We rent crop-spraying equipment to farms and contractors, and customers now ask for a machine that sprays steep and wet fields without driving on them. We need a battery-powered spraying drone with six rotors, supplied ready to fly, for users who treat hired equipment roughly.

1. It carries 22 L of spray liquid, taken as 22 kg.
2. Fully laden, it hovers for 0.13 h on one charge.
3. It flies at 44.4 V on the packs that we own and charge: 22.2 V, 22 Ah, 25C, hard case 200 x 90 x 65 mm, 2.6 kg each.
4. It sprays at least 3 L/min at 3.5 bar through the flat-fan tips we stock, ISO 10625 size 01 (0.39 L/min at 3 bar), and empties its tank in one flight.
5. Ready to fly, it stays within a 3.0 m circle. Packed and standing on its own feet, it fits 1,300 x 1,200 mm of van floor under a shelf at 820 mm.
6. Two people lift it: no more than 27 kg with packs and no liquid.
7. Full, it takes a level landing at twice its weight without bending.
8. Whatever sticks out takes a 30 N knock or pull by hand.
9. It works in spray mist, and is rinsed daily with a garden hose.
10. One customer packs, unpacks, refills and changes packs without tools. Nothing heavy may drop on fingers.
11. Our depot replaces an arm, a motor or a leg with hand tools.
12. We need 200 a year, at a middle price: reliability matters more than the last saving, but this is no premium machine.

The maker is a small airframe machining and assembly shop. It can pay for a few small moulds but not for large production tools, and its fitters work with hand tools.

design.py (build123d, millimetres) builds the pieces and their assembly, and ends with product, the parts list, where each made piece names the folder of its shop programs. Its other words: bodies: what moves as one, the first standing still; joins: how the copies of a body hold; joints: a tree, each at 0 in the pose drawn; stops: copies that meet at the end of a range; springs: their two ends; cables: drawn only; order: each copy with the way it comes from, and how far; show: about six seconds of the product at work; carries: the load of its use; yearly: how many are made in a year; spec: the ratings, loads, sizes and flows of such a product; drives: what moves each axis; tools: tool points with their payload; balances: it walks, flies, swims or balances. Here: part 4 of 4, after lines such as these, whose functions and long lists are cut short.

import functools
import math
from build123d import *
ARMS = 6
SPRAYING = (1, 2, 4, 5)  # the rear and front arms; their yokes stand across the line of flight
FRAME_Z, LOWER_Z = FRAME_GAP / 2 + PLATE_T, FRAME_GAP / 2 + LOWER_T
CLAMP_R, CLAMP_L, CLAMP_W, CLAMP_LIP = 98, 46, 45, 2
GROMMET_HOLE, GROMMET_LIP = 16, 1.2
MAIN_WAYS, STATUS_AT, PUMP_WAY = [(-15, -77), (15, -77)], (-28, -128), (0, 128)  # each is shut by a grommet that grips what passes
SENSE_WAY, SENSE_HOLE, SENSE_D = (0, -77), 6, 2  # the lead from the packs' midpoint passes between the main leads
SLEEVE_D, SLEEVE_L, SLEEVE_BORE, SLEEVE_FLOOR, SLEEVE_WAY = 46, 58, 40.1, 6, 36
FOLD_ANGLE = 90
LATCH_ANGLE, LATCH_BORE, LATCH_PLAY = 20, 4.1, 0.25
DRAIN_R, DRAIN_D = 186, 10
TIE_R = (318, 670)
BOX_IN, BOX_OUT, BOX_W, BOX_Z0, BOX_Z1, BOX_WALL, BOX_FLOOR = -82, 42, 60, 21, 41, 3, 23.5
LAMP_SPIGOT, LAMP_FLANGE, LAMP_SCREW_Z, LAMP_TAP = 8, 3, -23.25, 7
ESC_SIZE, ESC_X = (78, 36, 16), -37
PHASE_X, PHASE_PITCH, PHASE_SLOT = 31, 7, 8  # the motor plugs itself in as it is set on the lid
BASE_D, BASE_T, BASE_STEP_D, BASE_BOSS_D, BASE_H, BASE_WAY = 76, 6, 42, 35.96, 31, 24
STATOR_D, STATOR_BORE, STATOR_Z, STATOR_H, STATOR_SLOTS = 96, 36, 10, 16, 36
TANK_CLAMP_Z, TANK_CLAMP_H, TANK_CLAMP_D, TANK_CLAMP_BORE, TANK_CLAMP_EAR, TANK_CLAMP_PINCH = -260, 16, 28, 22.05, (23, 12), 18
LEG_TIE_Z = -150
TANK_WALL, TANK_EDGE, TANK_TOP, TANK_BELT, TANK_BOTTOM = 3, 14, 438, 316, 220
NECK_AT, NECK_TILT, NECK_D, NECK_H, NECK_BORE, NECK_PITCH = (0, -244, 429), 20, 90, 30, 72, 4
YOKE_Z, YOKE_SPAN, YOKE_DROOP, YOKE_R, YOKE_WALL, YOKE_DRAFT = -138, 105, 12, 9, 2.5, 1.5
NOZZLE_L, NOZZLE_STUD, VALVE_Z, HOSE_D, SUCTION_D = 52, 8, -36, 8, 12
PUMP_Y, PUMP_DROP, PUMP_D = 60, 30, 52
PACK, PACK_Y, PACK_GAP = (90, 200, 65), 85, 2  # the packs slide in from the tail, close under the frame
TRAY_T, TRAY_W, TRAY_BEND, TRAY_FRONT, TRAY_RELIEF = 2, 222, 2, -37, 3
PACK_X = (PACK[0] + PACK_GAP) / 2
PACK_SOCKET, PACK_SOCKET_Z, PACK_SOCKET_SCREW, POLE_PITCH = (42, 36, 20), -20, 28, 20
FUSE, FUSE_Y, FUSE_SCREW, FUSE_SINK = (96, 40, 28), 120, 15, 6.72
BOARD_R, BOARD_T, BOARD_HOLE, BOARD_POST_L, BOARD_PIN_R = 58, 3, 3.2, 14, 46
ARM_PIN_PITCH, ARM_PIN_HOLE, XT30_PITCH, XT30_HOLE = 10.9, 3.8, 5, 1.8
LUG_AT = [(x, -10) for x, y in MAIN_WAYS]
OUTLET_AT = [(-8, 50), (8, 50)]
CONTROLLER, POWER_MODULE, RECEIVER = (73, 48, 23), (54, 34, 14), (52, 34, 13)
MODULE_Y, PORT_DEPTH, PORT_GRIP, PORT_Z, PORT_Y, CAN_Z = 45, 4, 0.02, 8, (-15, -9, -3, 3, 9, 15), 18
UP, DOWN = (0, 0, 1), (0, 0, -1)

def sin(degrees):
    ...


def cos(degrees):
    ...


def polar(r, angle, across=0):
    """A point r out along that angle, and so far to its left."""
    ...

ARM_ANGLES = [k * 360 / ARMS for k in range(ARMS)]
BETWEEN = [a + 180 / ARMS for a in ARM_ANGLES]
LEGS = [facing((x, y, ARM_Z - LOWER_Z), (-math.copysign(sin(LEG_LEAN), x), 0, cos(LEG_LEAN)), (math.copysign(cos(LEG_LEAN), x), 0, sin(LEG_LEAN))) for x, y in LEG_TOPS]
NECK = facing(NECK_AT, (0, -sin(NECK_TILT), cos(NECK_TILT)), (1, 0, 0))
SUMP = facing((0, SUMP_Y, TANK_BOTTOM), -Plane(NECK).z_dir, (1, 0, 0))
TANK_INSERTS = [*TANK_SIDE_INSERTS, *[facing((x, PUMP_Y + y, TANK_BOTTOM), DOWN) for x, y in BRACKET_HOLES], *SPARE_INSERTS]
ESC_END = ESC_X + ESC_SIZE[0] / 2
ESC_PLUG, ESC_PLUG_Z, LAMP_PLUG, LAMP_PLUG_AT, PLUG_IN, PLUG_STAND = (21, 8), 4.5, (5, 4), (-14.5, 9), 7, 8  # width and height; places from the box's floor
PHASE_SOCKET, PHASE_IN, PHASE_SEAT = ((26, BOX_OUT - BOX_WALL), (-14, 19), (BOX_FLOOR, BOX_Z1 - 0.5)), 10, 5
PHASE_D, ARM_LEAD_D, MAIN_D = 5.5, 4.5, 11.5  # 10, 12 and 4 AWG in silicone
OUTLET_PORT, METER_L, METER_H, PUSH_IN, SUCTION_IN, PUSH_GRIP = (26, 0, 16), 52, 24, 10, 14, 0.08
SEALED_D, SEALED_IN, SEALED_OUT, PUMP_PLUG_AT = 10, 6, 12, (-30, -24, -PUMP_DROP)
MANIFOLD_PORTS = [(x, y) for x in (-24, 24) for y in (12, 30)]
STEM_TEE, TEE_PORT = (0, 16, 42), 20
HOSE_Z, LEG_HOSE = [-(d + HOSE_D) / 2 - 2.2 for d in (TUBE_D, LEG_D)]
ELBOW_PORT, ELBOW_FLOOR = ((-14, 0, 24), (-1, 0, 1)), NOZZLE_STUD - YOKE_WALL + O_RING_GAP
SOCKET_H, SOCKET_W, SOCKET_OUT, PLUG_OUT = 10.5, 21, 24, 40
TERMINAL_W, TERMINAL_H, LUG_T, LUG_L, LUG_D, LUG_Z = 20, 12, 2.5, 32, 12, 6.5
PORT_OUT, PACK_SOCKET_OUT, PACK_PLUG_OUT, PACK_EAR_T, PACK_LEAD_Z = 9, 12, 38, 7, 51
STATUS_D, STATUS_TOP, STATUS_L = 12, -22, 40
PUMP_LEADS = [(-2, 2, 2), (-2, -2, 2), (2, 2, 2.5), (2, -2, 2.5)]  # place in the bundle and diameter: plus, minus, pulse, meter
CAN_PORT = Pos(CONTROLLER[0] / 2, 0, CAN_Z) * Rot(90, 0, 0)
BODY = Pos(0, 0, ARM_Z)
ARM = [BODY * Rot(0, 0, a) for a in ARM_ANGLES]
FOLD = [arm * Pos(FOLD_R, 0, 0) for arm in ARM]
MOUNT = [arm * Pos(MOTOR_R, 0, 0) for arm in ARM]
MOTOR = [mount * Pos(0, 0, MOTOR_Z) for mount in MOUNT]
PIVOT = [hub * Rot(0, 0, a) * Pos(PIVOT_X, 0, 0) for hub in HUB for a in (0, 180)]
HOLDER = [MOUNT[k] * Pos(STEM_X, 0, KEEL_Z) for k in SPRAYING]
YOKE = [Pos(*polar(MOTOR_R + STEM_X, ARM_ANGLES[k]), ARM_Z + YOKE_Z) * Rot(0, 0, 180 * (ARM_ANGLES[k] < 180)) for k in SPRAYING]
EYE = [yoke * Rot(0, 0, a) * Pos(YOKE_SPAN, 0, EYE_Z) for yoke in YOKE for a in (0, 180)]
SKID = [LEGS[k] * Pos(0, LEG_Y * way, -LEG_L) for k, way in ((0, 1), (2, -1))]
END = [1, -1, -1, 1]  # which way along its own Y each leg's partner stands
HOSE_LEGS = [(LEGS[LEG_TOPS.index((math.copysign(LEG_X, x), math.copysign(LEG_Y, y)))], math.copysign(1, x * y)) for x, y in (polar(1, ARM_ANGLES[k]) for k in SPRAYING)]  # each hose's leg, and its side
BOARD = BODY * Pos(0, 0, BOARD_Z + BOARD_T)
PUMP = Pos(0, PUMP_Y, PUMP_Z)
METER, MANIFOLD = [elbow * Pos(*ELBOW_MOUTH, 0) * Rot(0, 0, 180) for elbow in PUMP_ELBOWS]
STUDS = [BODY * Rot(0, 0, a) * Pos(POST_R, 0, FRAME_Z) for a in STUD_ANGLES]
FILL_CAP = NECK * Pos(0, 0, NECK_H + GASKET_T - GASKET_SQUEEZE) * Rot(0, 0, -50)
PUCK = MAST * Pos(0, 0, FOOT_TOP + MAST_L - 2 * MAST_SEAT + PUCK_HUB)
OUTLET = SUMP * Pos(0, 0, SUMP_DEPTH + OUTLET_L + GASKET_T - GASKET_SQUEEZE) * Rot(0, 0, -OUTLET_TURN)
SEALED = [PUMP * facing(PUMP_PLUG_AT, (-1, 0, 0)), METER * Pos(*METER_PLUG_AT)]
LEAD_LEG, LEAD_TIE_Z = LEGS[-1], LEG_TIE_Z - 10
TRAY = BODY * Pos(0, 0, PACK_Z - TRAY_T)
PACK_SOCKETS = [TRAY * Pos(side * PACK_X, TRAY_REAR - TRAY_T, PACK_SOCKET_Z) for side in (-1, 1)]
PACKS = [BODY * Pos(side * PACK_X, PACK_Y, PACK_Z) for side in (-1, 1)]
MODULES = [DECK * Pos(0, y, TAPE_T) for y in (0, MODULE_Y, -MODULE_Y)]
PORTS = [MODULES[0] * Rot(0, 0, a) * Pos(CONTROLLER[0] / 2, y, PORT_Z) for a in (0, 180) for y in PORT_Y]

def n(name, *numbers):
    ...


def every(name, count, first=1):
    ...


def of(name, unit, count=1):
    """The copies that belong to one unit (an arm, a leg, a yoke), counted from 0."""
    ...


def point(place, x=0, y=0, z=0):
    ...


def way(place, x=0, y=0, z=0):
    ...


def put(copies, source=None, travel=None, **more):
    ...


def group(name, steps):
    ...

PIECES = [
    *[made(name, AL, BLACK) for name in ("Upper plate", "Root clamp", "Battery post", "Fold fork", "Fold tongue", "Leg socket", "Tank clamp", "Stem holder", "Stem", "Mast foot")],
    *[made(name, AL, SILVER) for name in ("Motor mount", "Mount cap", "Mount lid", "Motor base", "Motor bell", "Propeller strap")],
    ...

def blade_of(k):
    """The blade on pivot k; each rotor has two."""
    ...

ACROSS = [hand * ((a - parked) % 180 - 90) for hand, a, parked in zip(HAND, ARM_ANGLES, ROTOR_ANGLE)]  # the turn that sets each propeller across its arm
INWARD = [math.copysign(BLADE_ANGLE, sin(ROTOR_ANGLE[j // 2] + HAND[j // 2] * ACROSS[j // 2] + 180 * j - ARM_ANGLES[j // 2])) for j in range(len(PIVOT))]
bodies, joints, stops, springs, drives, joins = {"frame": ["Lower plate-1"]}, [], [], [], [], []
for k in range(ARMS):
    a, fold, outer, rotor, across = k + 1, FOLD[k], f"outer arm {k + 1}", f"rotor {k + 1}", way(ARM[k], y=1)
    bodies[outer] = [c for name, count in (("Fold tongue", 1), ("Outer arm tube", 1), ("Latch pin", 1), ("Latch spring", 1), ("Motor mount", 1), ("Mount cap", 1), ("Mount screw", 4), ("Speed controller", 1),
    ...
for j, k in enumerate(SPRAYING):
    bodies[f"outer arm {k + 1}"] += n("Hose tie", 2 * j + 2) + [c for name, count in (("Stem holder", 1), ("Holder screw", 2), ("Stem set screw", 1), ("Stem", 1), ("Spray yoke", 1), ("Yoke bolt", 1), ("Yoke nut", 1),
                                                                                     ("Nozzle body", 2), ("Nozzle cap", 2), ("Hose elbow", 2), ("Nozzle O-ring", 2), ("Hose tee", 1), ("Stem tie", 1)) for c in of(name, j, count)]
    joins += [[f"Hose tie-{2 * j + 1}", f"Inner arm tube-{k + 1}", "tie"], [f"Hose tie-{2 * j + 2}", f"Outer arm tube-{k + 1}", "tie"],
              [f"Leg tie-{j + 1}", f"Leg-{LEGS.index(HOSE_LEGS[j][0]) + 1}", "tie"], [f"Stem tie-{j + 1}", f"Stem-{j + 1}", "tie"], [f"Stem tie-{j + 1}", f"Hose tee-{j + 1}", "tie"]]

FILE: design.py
for j in range(len(LEGS)):
    joins += [[f"Tank clamp-{j + 1}", f"Leg-{j + 1}", "clamp"], [f"Skid foam-{j + 1}", f"Skid-{j // 2 + 1}", "press"], [f"Skid plug-{j + 1}", f"Skid-{j // 2 + 1}", "press"]]
for j in (1, 2):
    joins += [[f"Outlet socket-{j}", "Distribution board-1", "solder"], [f"Board terminal-{j}", "Distribution board-1", "press"], [f"Outlet plug-{j}", f"Outlet socket-{j}", "press"],
              [f"Pack plug-{j}", f"Pack socket-{j}", "press"], ["Battery strap-1", f"Battery-{j}", "tie"], ["End strap-1", f"Battery post-{2 * j}", "tie"]]
for tape, module in (("Controller tape-1", "Flight controller-1"), ("Foam tape-1", "Power module-1"), ("Foam tape-2", "Radio receiver-1")):
    joins += [[tape, "Avionics deck-1", "glue"], [module, tape, "glue"]]

joins += [[c, "Tank-1", "weld"] for c in every("Tank boss", len(TANK_INSERTS))] + [[c, "Flight controller-1", "press"] for c in [*every("Signal plug", len(PORTS)), "Antenna plug-1"]]
joins += [[c, "Lower plate-1", "snap"] for c in [*every("Grommet", 3), "Pump lead grommet-1", "Sense lead grommet-1"]]
joins += [["Status lamp-1", "Grommet-3", "press"], ["Rim foam-1", "Belly shell-1", "glue"], ["Pack buffer-1", "Battery tray-1", "glue"], ["Lead tie-1", f"Leg-{len(LEGS)}", "tie"]]
joins += [["Outlet gasket-1", "Tank outlet-1", "press"], ["Sealed plug-1", "Pump-1", "press"], ["Meter plug-1", "Flow meter-1", "press"], *[[c, "Pump-1", "press"] for c in every("Pump elbow", 2)],
          ["Flow meter-1", "Pump elbow-1", "press"], ["Hose manifold-1", "Pump elbow-2", "press"],
          ["Vent plug-1", "Tank cap-1", "press"], ["Cap gasket-1", "Tank cap-1", "press"], ["Mast foot-1", "Inner arm tube-1", "clamp"], ["Antenna grommet-1", "Inner arm tube-1", "snap"]]
joins += [[f"Canopy cup-{j + 1}", other, how] for j in range(len(STUDS)) for other, how in (("Canopy-1", "glue"), (f"Ball stud-{j + 1}", "snap"))]
bodies |= {"pump rotor": ["Pump rotor-1"], "filler cap": ["Tank cap-1", "Cap gasket-1", "Vent plug-1"]}
joints += [{"name": "pump", "type": "hinge", "on": "frame", "moves": "pump rotor", "at": point(PUMP, 0, -20, -PUMP_DROP), "axis": [0, 1, 0]},
           {"name": "filler cap", "type": "screw", "on": "frame", "moves": "filler cap", "at": point(FILL_CAP), "axis": way(NECK, z=1), "pitch": NECK_PITCH, "range": [0, 1800], "comes_out": True,
            "holds_by": ["Cap gasket-1", "Tank-1"]}]
drives.append({"joint": "pump", "by": ["Pump-1", "Pump rotor-1"], "rated": 0.16, "peak": 0.35, "speed": 3000 * 6, "brake": False})


def arm_steps(k):
    """One arm with its fold, built on the bench and slid into its clamp."""
    a, out, back, left, right = k + 1, way(ARM[k], 1), way(ARM[k], -1), way(ARM[k], y=1), way(ARM[k], y=-1)
    foot = [put("Mast foot-1", back, 120), put("Mast pinch screw-1", right, 12), put("Antenna grommet-1", DOWN, 8)] if k == 0 else []
    return [
        group(f"outer arm {a}", [put(f"Fold tongue-{a}"), put(f"Outer arm tube-{a}", out, 60), put(f"Cross bolt-{2 * a}", left, 55), put(f"Cross nut-{2 * a}", right, 10),
                                 put(f"Latch spring-{a}", UP, 10), put(f"Latch-{a}", UP, 25), put(f"Latch pin-{a}", left, 30)]),
        group(f"arm {a}", [put(f"Fold fork-{a}"), put(f"Inner arm tube-{a}", back, 60), put(f"Cross bolt-{2 * a - 1}", left, 55), put(f"Cross nut-{2 * a - 1}", right, 10), *foot,
                           put(f"Root seal-{a}", back, 85), put(f"@outer arm {a}", out, 25), put(of("Friction washer", k, 2), DOWN, 25),
                           put(f"Fold pin-{a}", left, 35), put(f"Fold pin nut-{a}", right, 12), put(f"Catch pin-{a}", left, 30)]),
        put(f"@arm {a}", out, 60)]


def drive_steps(k):
    """One mount clamped to the arm's end and plugged in, and its motor set on it."""
    a, out = k + 1, way(ARM[k], 1)
    bearings = [[f"Bearing outer ring-{j}", f"Bearing inner ring-{j}"] for j in (2 * a - 1, 2 * a)]
    return [
        group(f"mount {a}", [put(f"Motor mount-{a}"), put(f"Mount dowel-{a}", UP, 25), put([f"Speed controller-{a}", f"Phase socket-{a}"], UP, 22)]),
        put(f"@mount {a}", UP, 25), put(f"Mount cap-{a}", DOWN, 25), put(of("Mount screw", k, 4), DOWN, 20), put(f"Arm lamp-{a}", out, 12), put(f"Lamp screw-{a}", out, 12),
        put([f"Controller plug-{a}", f"Lamp plug-{a}"], path=[[(PLUG_IN + 0.5) * v for v in out], [0, 0, 20]]), put(f"Mount lid-{a}", UP, 10), put(of("Lid screw", k, 2), UP, 10),
        group(f"bell {a}", [put(f"Motor bell-{a}"), put(f"Motor shaft-{a}", UP, 40), put(f"Magnet ring-{a}", DOWN, 35)]),
        group(f"motor {a}", [put(f"Motor base-{a}"), put(bearings[0], DOWN, 16), put(f"Bearing spacer-{a}", UP, 20), put(f"Bearing wave spring-{a}", UP, 12), put(bearings[1], UP, 12),
                             put(f"Phase plug-{a}", DOWN, 10), put(f"Stator-{a}", UP, 28), put(f"@bell {a}", UP, 38), put(f"Shaft retainer-{a}", DOWN, 10), put(f"Retainer screw-{a}", DOWN, 15)]),
        put(f"@motor {a}", UP, 16), put(of("Motor screw", k, 4), DOWN, 80)]


def gear_steps(side):
    """A skid with its two legs, pushed up into the sockets."""
    skid, legs = SKID[side], (2 * side, 2 * side + 1)
    steps = [put(f"Skid-{side + 1}")]
    for j in legs:
        steps += [put(f"Skid tee-{j + 1}", way(skid, y=-END[j]), 210), put(f"Leg-{j + 1}", way(skid, z=1), 45), put(of("Tee bolt", j, 2), way(skid, 1), 40), put(of("Tee nut", j, 2), way(skid, -1), 12),
                  put(f"Tank clamp-{j + 1}", way(skid, z=1), 270), put(f"Tank pinch screw-{j + 1}", way(skid, y=-1), 15)]
    for j, end in zip(legs, (1, -1)):
        steps += [put(f"Skid foam-{j + 1}", way(skid, y=end), 110), put(f"Skid plug-{j + 1}", way(skid, y=end), 15)]
    return [group(f"gear {side + 1}", steps), put(f"@gear {side + 1}", way(skid, z=-1), 45),
            *[step for j in legs for step in (put(f"Socket bolt-{j + 1}", way(skid, y=-END[j]), 38), put(f"Socket nut-{j + 1}", way(skid, y=END[j]), 12))]]


def spray_steps(j):
    """A spray bracket, under its motor."""
    a, yoke = j + 1, YOKE[j]
    return [
        group(f"bracket {a}", [put(f"Spray yoke-{a}"), put(f"Stem-{a}", UP, 30), put(f"Yoke bolt-{a}", way(yoke, y=-1), 33), put(f"Yoke nut-{a}", way(yoke, y=1), 12),
                               put(of("Nozzle body", j, 2), DOWN, 35), put(of("Nozzle O-ring", j, 2), UP, 5), put(of("Hose elbow", j, 2), UP, 10), put(of("Nozzle cap", j, 2), DOWN, 10),
                               put(f"Hose tee-{a}", way(yoke, y=1), 15), put(f"Stem tie-{a}", in_place="tied")]),
        put(f"Stem holder-{a}", DOWN, 10), put(of("Holder screw", j, 2), DOWN, 28), put(f"@bracket {a}", DOWN, 25), put(f"Stem set screw-{a}", way(HOLDER[j], y=1), 24)]


order = [
    put("Lower plate-1"), put(every("Grommet", 3) + ["Pump lead grommet-1", "Sense lead grommet-1"], UP, 10), put("Status lamp-1", DOWN, 12), put(every("Leg socket", 4), DOWN, 10), put(every("Socket screw", 16), UP, 12),
    put(every("Battery post", 4), DOWN, 10), put(every("Battery post screw", 4), UP, 14),
    put(every("Root clamp", ARMS), UP, 10), put(every("Lower plate screw", 20), DOWN, 12), put(every("Belly standoff", 4), DOWN, 12),
    put(every("Frame post", 6) + every("Board post", 4), UP, 10), put(every("Post screw", 10), DOWN, 12),
    group("board", [put("Distribution board-1"), put(every("Arm socket", ARMS) + every("Outlet socket", 2) + every("Board terminal", 2), UP, 10)]),
    put("@board", UP, 50), put(every("Deck standoff", 4), UP, 10),
    *[step for k in range(ARMS) for step in arm_steps(k)], put(every("Root pinch screw", 12), UP, 20), *[step for k in range(ARMS) for step in drive_steps(k)],
    *[put(f"Arm plug-{k + 1}", path=[[10 * v for v in way(ARM[k], 1)], [0, 0, 40]]) for k in range(ARMS)], put(every("Cable lug", 2), UP, 10), put(every("Terminal screw", 2), UP, 12),
    put("Upper plate-1", UP, 25), put(every("Upper plate screw", 24) + every("Tube key screw", ARMS) + every("Post screw", 2, 11) + every("Ball stud", 4), UP, 14),
    group("belly", [put("Belly shell-1"), put("Rim foam-1", UP, 35), *[put(f"Lap foam-{k + 1}", way(ARM[k], *polar(1, -BETWEEN[0])), 10) for k in range(ARMS)]]),
    put("@belly", DOWN, 125), put(every("Shell screw", 4), DOWN, 12),
    group("tray", [put("Battery tray-1"), put("Pack buffer-1", (0, 1, 0), 10), put(every("Pack socket", 2), (0, -1, 0), 16), put(every("Pack socket screw", 4), (0, 1, 0), 16),
                   put("Main fuse-1", DOWN, 10), put(every("Fuse screw", 2), UP, 12)]),
    put("@tray", DOWN, 25), put(every("Battery post screw", 4, 5), DOWN, 14),
    *gear_steps(0), *gear_steps(1),
    group("pump", [put("Pump bracket-1"), put(["Pump-1", "Pump rotor-1"], DOWN, 10), put(every("Pump screw", 4), UP, 14)]),
    group("outlet", [put("Tank outlet-1"), put("Outlet gasket-1", way(SUMP, z=-1), 40)]),
    group("tank", [put("Tank-1"), *[put([f"Tank boss-{j + 1}", f"Tank insert-{j + 1}"], way(place, z=1), 15) for j, place in enumerate(TANK_INSERTS)], put("@outlet", way(SUMP, z=1), 40),
                   put("@pump", DOWN, 10), put(every("Bracket screw", 4), DOWN, 20), put("Pump elbow-1", (1, 0, 0), 12), put("Pump elbow-2", (-1, 0, 0), 12),
                   put("Flow meter-1", (0, -1, 0), 12), put("Hose manifold-1", (0, 1, 0), 12)]),
    put("@tank", DOWN, 130), *[put(every("Tank screw", 4, 4 * side + 1), way(SKID[side], 1), 30) for side in (0, 1)],
    *[step for j in range(len(SPRAYING)) for step in spray_steps(j)], put(every("Hose tie", 8) + every("Leg tie", 4), in_place="tied"),
    put("Sealed plug-1", (-1, 0, 0), 8), put("Meter plug-1", UP, 8), put("Lead tie-1", in_place="tied"),
    put("Mast-1", UP, 15), put("Antenna-1", UP, 15), put(every("Mast set screw", 2), (0, -1, 0), 40), put(every("Outlet plug", 2), UP, 12),
    put("Avionics deck-1", UP, 15), put(every("Deck screw", 4), UP, 10), put(every("Foam tape", 2) + ["Controller tape-1"], UP, 10), put(["Flight controller-1", "Power module-1", "Radio receiver-1"], UP, 15),
    put(every("Signal plug", 6) + ["Antenna plug-1"], (1, 0, 0), 6), put(every("Signal plug", 6, 7), (-1, 0, 0), 6),
    group("canopy", [put("Canopy-1"), put(every("Canopy cup", 4), DOWN, 55)]), put("@canopy", UP, 60),
    put(every("Propeller hub", ARMS), UP, 10), put(every("Hub screw", 24), UP, 26), put(every("Blade wave washer", 12), UP, 20),
    put(n("Blade washer", *range(1, 24, 2)), UP, 18), put([blade_of(j) for j in range(12)], UP, 16),
    put(n("Blade washer", *range(2, 25, 2)), UP, 6), put(every("Propeller strap", ARMS), UP, 6), put(every("Blade bolt", 12), UP, 16),
    group("filler cap", [put("Tank cap-1"), put("Cap gasket-1", way(NECK, z=-1), 25), put("Vent plug-1", way(NECK, z=1), 10)]), put("@filler cap", way(NECK, z=1), 25),
    put(every("Battery", 2), (0, 1, 0), 220), put("Battery strap-1", in_place="tied"), put("End strap-1", in_place="tied"), put(every("Pack plug", 2), (0, 1, 0), 20),
]


def at(place, position, direction, body="frame"):
    """A station on a cable's way, in the coordinates of a place."""
    return [body, point(place, *position), way(place, *direction)]


def cable(d, finish, *stations):
    return {"d": d, "finish": finish, "through": list(stations)}


WORLD, OUT, IN, AFT, FORE = Location(), (1, 0, 0), (-1, 0, 0), (0, 1, 0), (0, -1, 0)
PLUS, MINUS, SIGNAL, HOSE = "red rubber", "black rubber", "#303030 rubber", "#e6eaec plastic"
SLACK_STEP, SLACK_H, LEADS_Z, GUIDE_D, GUIDE_L = 46, 22, -9.5, 12.5, 190


def through_arm(k, y, z, end_y):
    """Down the arm, under the cross bolts, and up to the controller's plug. The waves hold 55 of slack; the fold draws 40."""
    outer, x, top = f"outer arm {k + 1}", ESC_END + PLUG_STAND, BOX_FLOOR + ESC_PLUG_Z
    waves = [[at(ARM[k], (start + j * SLACK_STEP, y, z + j % 2 * SLACK_H), OUT, body) for j in range(2 * count + 1)] for start, count, body in ((230, 1, "frame"), (530, 4, outer))]
    return [*waves[0], at(FOLD[k], (-SLEEVE_FLOOR * 3, y, z), OUT), at(FOLD[k], (SLEEVE_FLOOR * 3, y, z), OUT, outer), *waves[1],
            at(MOUNT[k], (x, end_y, z), OUT, outer), at(MOUNT[k], (x + (top - z) / 2, end_y, (top + z) / 2), UP, outer), at(MOUNT[k], (x, end_y, top), IN, outer)]


def from_port(j):
    return at(PORTS[j], (PORT_OUT, 0, 0), OUT)


def bundled(stations, u, v):
    """The way of one lead in a bundle, u and v beside its middle; at the start u lies along X."""
    across, last, lead = Vector(OUT), Vector(stations[0][2]), []
    for body, middle, heading in stations:
        ahead = Vector(heading)
        across, last = across - (last + ahead) * across.dot(ahead) / (1 + last.dot(ahead)), ahead
        lead.append([body, [round(c, 3) for c in Vector(middle) + across * u + across.cross(ahead) * v], heading])
    return lead


def pushed_in(place, mouth, inward, depth=PUSH_IN, body="frame"):
    """The end of a hose, from the mouth of its socket to the floor."""
    return [at(place, tuple(Vector(mouth) + Vector(inward).normalized() * s), inward, body) for s in (0, depth)]


def turned_round(stations):
    return [[body, middle, [-c for c in heading]] for body, middle, heading in reversed(stations)]


# Supply: two packs in series, 44.4 V, 125 A hovering laden, 185 A with the drives at their rating and 514 A at their peak; the packs give 550.
#   Each pack has one keyed plug; its socket, the 4 AWG leads, the lugs, the terminals and the board bear the peak.
#   Either plug is the isolator; the radio disarms the drives, and each controller stops when its signal is lost.
# 44.4 V on 12 AWG, 21 A hovering and 86 A at the peak: six speed controllers, plugged at both ends, each with a pulse lead from the flight controller,
#   three 10 AWG phase leads through a plug to its stator (40 A rated, 92 A at the peak) and a 5 V lead to its lamp.
# 44.4 V, XT30 behind a 5 A fuse: the pump's own driver, with a pulse lead from the flight controller; pump and meter unplug at the tank.
# 44.4 V, XT30 behind a 2 A fuse: the power module, which gives 5 V 3 A to the flight controller, and through it to receiver, status lamp, flow meter
#   and, with the CAN pair on four poles, the antenna.
# 22.2 V behind a 1 A fuse: the packs' midpoint, from the main fuse to the power module, which reads each pack's voltage by it.
# A stiff corrugated sleeve carries the leads through each fold: it slides under the cross bolts, and cannot loop out between the faces.
cables = []
socket_back, lug_z = PACK_SOCKET_OUT - PACK_SOCKET[1], TERMINAL_H + LUG_Z
for side, socket, pack, (x, y), (_, lug_y) in zip((-1, 1), PACK_SOCKETS, PACKS, MAIN_WAYS, LUG_AT):
    colour, other, pole, rise = *(MINUS, PLUS)[::-side], side * POLE_PITCH / 2, lug_y - LUG_L - y
    cables += [cable(MAIN_D, colour, at(socket, (pole, socket_back, 0), FORE), at(TRAY, (side * PACK_X + pole, FUSE_Y - FUSE[1] / 2, PACK_SOCKET_Z), FORE), at(TRAY, (x, 0, -15), FORE),
                     at(TRAY, (x, -29.5, 0.4), (0, -cos(55), sin(55))), at(BODY, (x, y + 6.5, -62), (0, -cos(55), sin(55))), at(BODY, (x, y, -41.4), UP),
                     at(BOARD, (x, y, lug_z - rise), UP), at(BOARD, (x, y + rise, lug_z), AFT)),
               cable(MAIN_D, other, at(socket, (-pole, socket_back, 0), FORE), at(TRAY, (side * PACK_X - pole, FUSE_Y + FUSE[1] / 2, PACK_SOCKET_Z), FORE))]
    bend = (PACK_LEAD_Z + TRAY_T - PACK_SOCKET_Z) / 2
    for u, colour in ((-POLE_PITCH / 2, MINUS), (POLE_PITCH / 2, PLUS)):
        cables.append(cable(MAIN_D, colour, at(pack, (u, PACK[1] / 2, PACK_LEAD_Z), AFT), at(socket, (u, PACK_PLUG_OUT, 2 * bend), AFT),
                            at(socket, (u, PACK_PLUG_OUT + bend, bend), DOWN), at(socket, (u, PACK_PLUG_OUT, 0), FORE)))
for k, port in enumerate((2, 5, 6, 8, 11, 0)):
    outer = f"outer arm {k + 1}"
    for side, colour in ((-1, PLUS), (1, MINUS)):
        y = side * ARM_PIN_PITCH / 2
        cables.append(cable(ARM_LEAD_D, colour, at(BOARD * Rot(0, 0, ARM_ANGLES[k]), (BOARD_PIN_R + PLUG_OUT, y, SOCKET_H / 2), OUT), at(ARM[k], (150, y, -4), OUT), at(ARM[k], (DRAIN_R + 6, y, -6), OUT),
                            *through_arm(k, side * 2.5, LEADS_Z, y)))
    i, j = math.copysign(1, cos(ARM_ANGLES[k])), math.copysign(1, sin(ARM_ANGLES[k]))
    over_deck = [at(BODY, (i * 62, j * 30, 25), (0, j, -0.25)), at(BODY, (i * 50, j * 62, 13), (-0.3 * i, j, -0.3))] if k % 3 else []
    cables.append(cable(2.5, SIGNAL, from_port(port), *over_deck, at(ARM[k], (CLAMP_R + 4, 0, 9), OUT), at(ARM[k], (185, 0, 4), (1, 0, -0.25)), *through_arm(k, 0, LEADS_Z + 2.9, 0)))
    cables.append(cable(GUIDE_D, "black plastic", *[at(FOLD[k], (x, 0, LEADS_Z), OUT, outer if x > 0 else "frame") for x in (-GUIDE_L / 2, -SLEEVE_FLOOR * 3, SLEEVE_FLOOR * 3, GUIDE_L / 2)]))
    for j in (-1, 0, 1):
        z = BOX_FLOOR + ESC_SIZE[2] / 2 + j * PHASE_D
        cables += [cable(PHASE_D, MINUS, *[at(MOUNT[k], (x, 15, z), OUT, outer) for x in (ESC_END, PHASE_SOCKET[0][0])]),
                   cable(PHASE_D, MINUS, *[at(MOTOR[k], (PHASE_X, j * PHASE_PITCH, z), UP, outer) for z in (BASE_T - PHASE_SEAT, STATOR_Z - 3)])]
    cables.append(cable(2, SIGNAL, at(MOUNT[k], (ESC_END + PLUG_STAND, LAMP_PLUG_AT[0], BOX_FLOOR + LAMP_PLUG_AT[1]), OUT, outer), at(MOUNT[k], (20, -11, 22), DOWN, outer),
                        at(MOUNT[k], (BOX_OUT - LAMP_SPIGOT, -11, 4), OUT, outer)))
# Through the rear grommet, inside the belly to a leg's window, and down that leg
down_the_leg = [at(BODY, (*PUMP_WAY, -16), DOWN), at(BODY, (*PUMP_WAY, -LOWER_Z - GROMMET_LIP), DOWN), at(BODY, (-9, PUMP_WAY[1], -39.5), IN), at(BODY, (-50, PUMP_WAY[1], -39.5), IN),
                at(BODY, (-80, 98, -39.5), FORE), at(BODY, (-80, 41, -39.5), FORE), at(BODY, (-94, 27, -39.5), IN), at(BODY, (-110, 27, -54), (-0.4, 0, -1)), at(LEAD_LEG, (0, 25, -70), DOWN), at(LEAD_LEG, (0, -LEG_HOSE, LEAD_TIE_Z), DOWN),
                at(LEAD_LEG, (0, 20, TANK_CLAMP_Z - 10), DOWN), at(WORLD, (-185, 34, 290), (1, 0, -1)), at(WORLD, (-105, 34, 216), (1, 0, -0.95))]
to_pump = [at(SEALED[0], (0, 0, SEALED_OUT + 6), DOWN), at(SEALED[0], (0, 0, SEALED_OUT), DOWN)]
plus, minus, pulse, meter = [bundled(down_the_leg + to_pump, u, v) for u, v, _ in PUMP_LEADS]
for side, colour, lead in ((-1, PLUS, plus), (1, MINUS, minus)):
    (pump_x, y), (module_x, _) = [(x + side * XT30_PITCH / 2, y) for x, y in OUTLET_AT]
    cables += [cable(2, colour, at(BOARD, (module_x, y, 13), UP), at(BOARD, (module_x, y + 7, 20), AFT), at(BOARD, (module_x, 67, 20), AFT), at(BOARD, (module_x, 74.5, 27.5), UP),
                     at(BOARD, (module_x, 67, 35), FORE), at(BOARD, (module_x, MODULE_Y + POWER_MODULE[1] / 2, 35), FORE)),
               cable(2, colour, at(BOARD, (pump_x, y, 13), UP), at(BOARD, (pump_x, y + 7, 20), AFT), at(BOARD, (pump_x - 1, 102 - 2 * side, 20), AFT), *lead)]
cables += [
    cable(2.5, SIGNAL, from_port(4), at(MODULES[0], (58, 22, 10), AFT), at(MODULES[1], (42, -6, 8), IN), at(MODULES[1], (POWER_MODULE[0] / 2, -6, 8), IN)),
    cable(SENSE_D, SIGNAL, at(TRAY, (0, FUSE_Y - FUSE[1] / 2, PACK_SOCKET_Z), FORE), at(TRAY, (0, 0, -15), FORE), at(TRAY, (0, -29.5, 0.4), (0, -cos(55), sin(55))),
          at(BODY, (0, SENSE_WAY[1] + 6.5, -62), (0, -cos(55), sin(55))), at(BODY, (*SENSE_WAY, -41.4), UP), at(BOARD, (*SENSE_WAY, 12), UP), at(BOARD, (0, SENSE_WAY[1] + 8, 20), AFT),
          at(BOARD, (0, MODULE_Y + POWER_MODULE[1] / 2, 20), AFT), at(BOARD, (0, MODULE_Y + POWER_MODULE[1] / 2 + 7.5, 27.5), UP), at(BOARD, (0, MODULE_Y + POWER_MODULE[1] / 2, 35), FORE)),
    *[cable(2.5, SIGNAL, from_port(port), at(MODULES[0], (i * 58, -22, 10), FORE), at(MODULES[2], (i * 42, 6, 8), (-i, 0, 0)), at(MODULES[2], (i * RECEIVER[0] / 2, 6, 8), (-i, 0, 0))) for port, i in ((1, 1), (10, -1))],
    cable(2.5, SIGNAL, from_port(3), at(BODY, (70, -18, 35), FORE), at(BODY, (36, -64, 30), (-1, -0.8, -0.4)), at(BODY, (10, -100, 8), (-0.5, -1, -0.7)), at(BODY, (-16, -122, -11), (-1, -0.5, -0.3)),
          at(BODY, (*STATUS_AT, STATUS_TOP), DOWN)),
    cable(4, MINUS, at(PUCK, (-17, 4, 0), DOWN), at(ARM[0], (DRAIN_R + 4, 14, 45), (0, 0.25, -1)), at(ARM[0], (DRAIN_R, 25, -3), DOWN), at(ARM[0], (DRAIN_R, 25, -22), DOWN), at(ARM[0], (DRAIN_R, 12.5, -34.5), FORE),
          at(ARM[0], (DRAIN_R, 0, -22), UP), at(ARM[0], (DRAIN_R - 12.5, 0, -9.5), IN), at(ARM[0], (140, 0, -2), (-1, 0, 0.35)), at(ARM[0], (CLAMP_R, 4, 8), (-1, 0, 0.2)),
          at(MODULES[0] * CAN_PORT, (PORT_OUT, 0, 0), IN)),
    cable(2.5, SIGNAL, from_port(7), at(BODY, (-66, 24, 21), (0, 1, -0.4)), at(BODY, (-42, 68, 16), (1, 0.8, 0)), at(BODY, (-8, 112, 17), (0.5, 1, -0.1)), *pulse),
    cable(2.5, SIGNAL, from_port(9), at(BODY, (-70, 16, 20), (0, 1, -0.3)), at(BODY, (-40, 70, 20), (1, 0.6, -0.1)), at(BODY, (12, 84, 16), (0.4, 1, -0.1)), at(BODY, (8, 112, 4), (-0.3, 1, -0.7)), *meter[:len(down_the_leg)],
          at(PUMP, (-45, -46, 7), OUT), at(PUMP, (34, -46, 4), OUT), at(PUMP, (50, -26, 3), AFT), at(SEALED[1], (0, 9, SEALED_OUT + 9), FORE), at(SEALED[1], (0, 0, SEALED_OUT), DOWN)),
    cable(SUCTION_D, HOSE, *turned_round(pushed_in(OUTLET, OUTLET_PORT, IN, SUCTION_IN)), *pushed_in(METER, (0, METER_L, 0), FORE, SUCTION_IN)),
]
for j, k in enumerate(SPRAYING):
    outer, i, aft = f"outer arm {k + 1}", math.copysign(1, cos(ARM_ANGLES[k])), math.copysign(1, sin(ARM_ANGLES[k]))
    leg, hand = HOSE_LEGS[j]
    forward = [at(WORLD, (i * 125, 60, TANK_BOTTOM - 15), (i * 0.3, -1, 0.25)), at(WORLD, (i * 165, -45, TANK_BOTTOM + 35), (i * 0.6, -0.7, 0.7))] if aft < 0 else [at(WORLD, (i * 160, 110, TANK_BOTTOM + 20), (i, -0.5, 0.9))]
    cables.append(cable(HOSE_D, HOSE, *turned_round(pushed_in(MANIFOLD, (i * MANIFOLD_PORTS[2][0], MANIFOLD_PORTS[aft > 0][1], 0), (-i, 0, 0))), *forward,
                        at(leg, (3, hand * 20, TANK_CLAMP_Z - 15), UP), at(leg, (0, -hand * LEG_HOSE, LEG_TIE_Z), UP),
                        at(BODY, (i * 128, aft * 128, -68), (-0.1 * i, aft, 0.5)), at(ARM[k], (TIE_R[0], 0, HOSE_Z), OUT), at(FOLD[k], (-20, 0, -61), (1, 0, -0.25)),
                        at(FOLD[k], (110, 0, -61), (1, 0, 0.2), outer), at(ARM[k], (TIE_R[1], 0, HOSE_Z), OUT, outer), at(MOUNT[k], (-110, 0, -34), (1, 0, -0.15), outer),
                        *pushed_in(YOKE[j] * Pos(*STEM_TEE), (0, 0, TEE_PORT), DOWN, body=outer)))
    for side, eye in zip((1, -1), EYE[2 * j:2 * j + 2]):
        cables.append(cable(HOSE_D, HOSE, *turned_round(pushed_in(YOKE[j] * Pos(*STEM_TEE), (side * TEE_PORT, 0, 0), (-side, 0, 0), body=outer)), *pushed_in(eye, ELBOW_PORT[0], (1, 0, -1), body=outer)))

ALL = range(1, ARMS + 1)
product = {
    "name": "Hexacopter agricultural spraying drone, 22 L",
    "yearly": 200,
    "pieces": {name: piece for entry in PIECES for name, piece in entry.items()},
    "bodies": bodies, "joins": joins, "joints": joints, "stops": stops, "springs": springs, "drives": drives, "cables": cables, "order": order,
    "tools": [{"on": "Tank-1", "at": [0, 0, TANK_BELT + 20], "payload_kg": 22}],
    "carries": [{"on": ["Tank-1"], "newtons": 216}],
    "balances": True,
    "show": [
        {"light": True, "seconds": 0.2},
        {"move": {f"rotor {a}": 2160 + ACROSS[a - 1] for a in ALL} | {"pump": 2160}, "seconds": 3.6, "steady": True},
        {"move": {f"blade {j + 1}": angle for j, angle in enumerate(INWARD)} | {f"latch {a}": LATCH_ANGLE for a in ALL}, "seconds": 0.7},
        {"move": {f"fold {a}": FOLD_ANGLE for a in ALL}, "seconds": 1},
        {"move": {f"fold {a}": 0 for a in ALL}, "seconds": 1},
        {"move": {f"blade {j + 1}": 0 for j in range(len(PIVOT))} | {f"latch {a}": 0 for a in ALL}, "seconds": 0.5},
    ],
    # The mass is an estimate, with packs and without liquid; the watts and hours are those of a laden hover.
    # The flow is that through one nozzle; tank, strainer, meter, pump, manifold and tees come before it, joined by hoses
    "spec": {"grams": 24400, "volts": 44.4, "watts": 5500, "run_hours": 0.13, "use": "outdoor, wet", "rpm": 4500,
             "flows": [{"of": "water", "bar": 3.5, "in": point(EYE[0], -11, 0, 21), "out": point(EYE[0], z=-YOKE_WALL - NOZZLE_L - 14)}]},
}
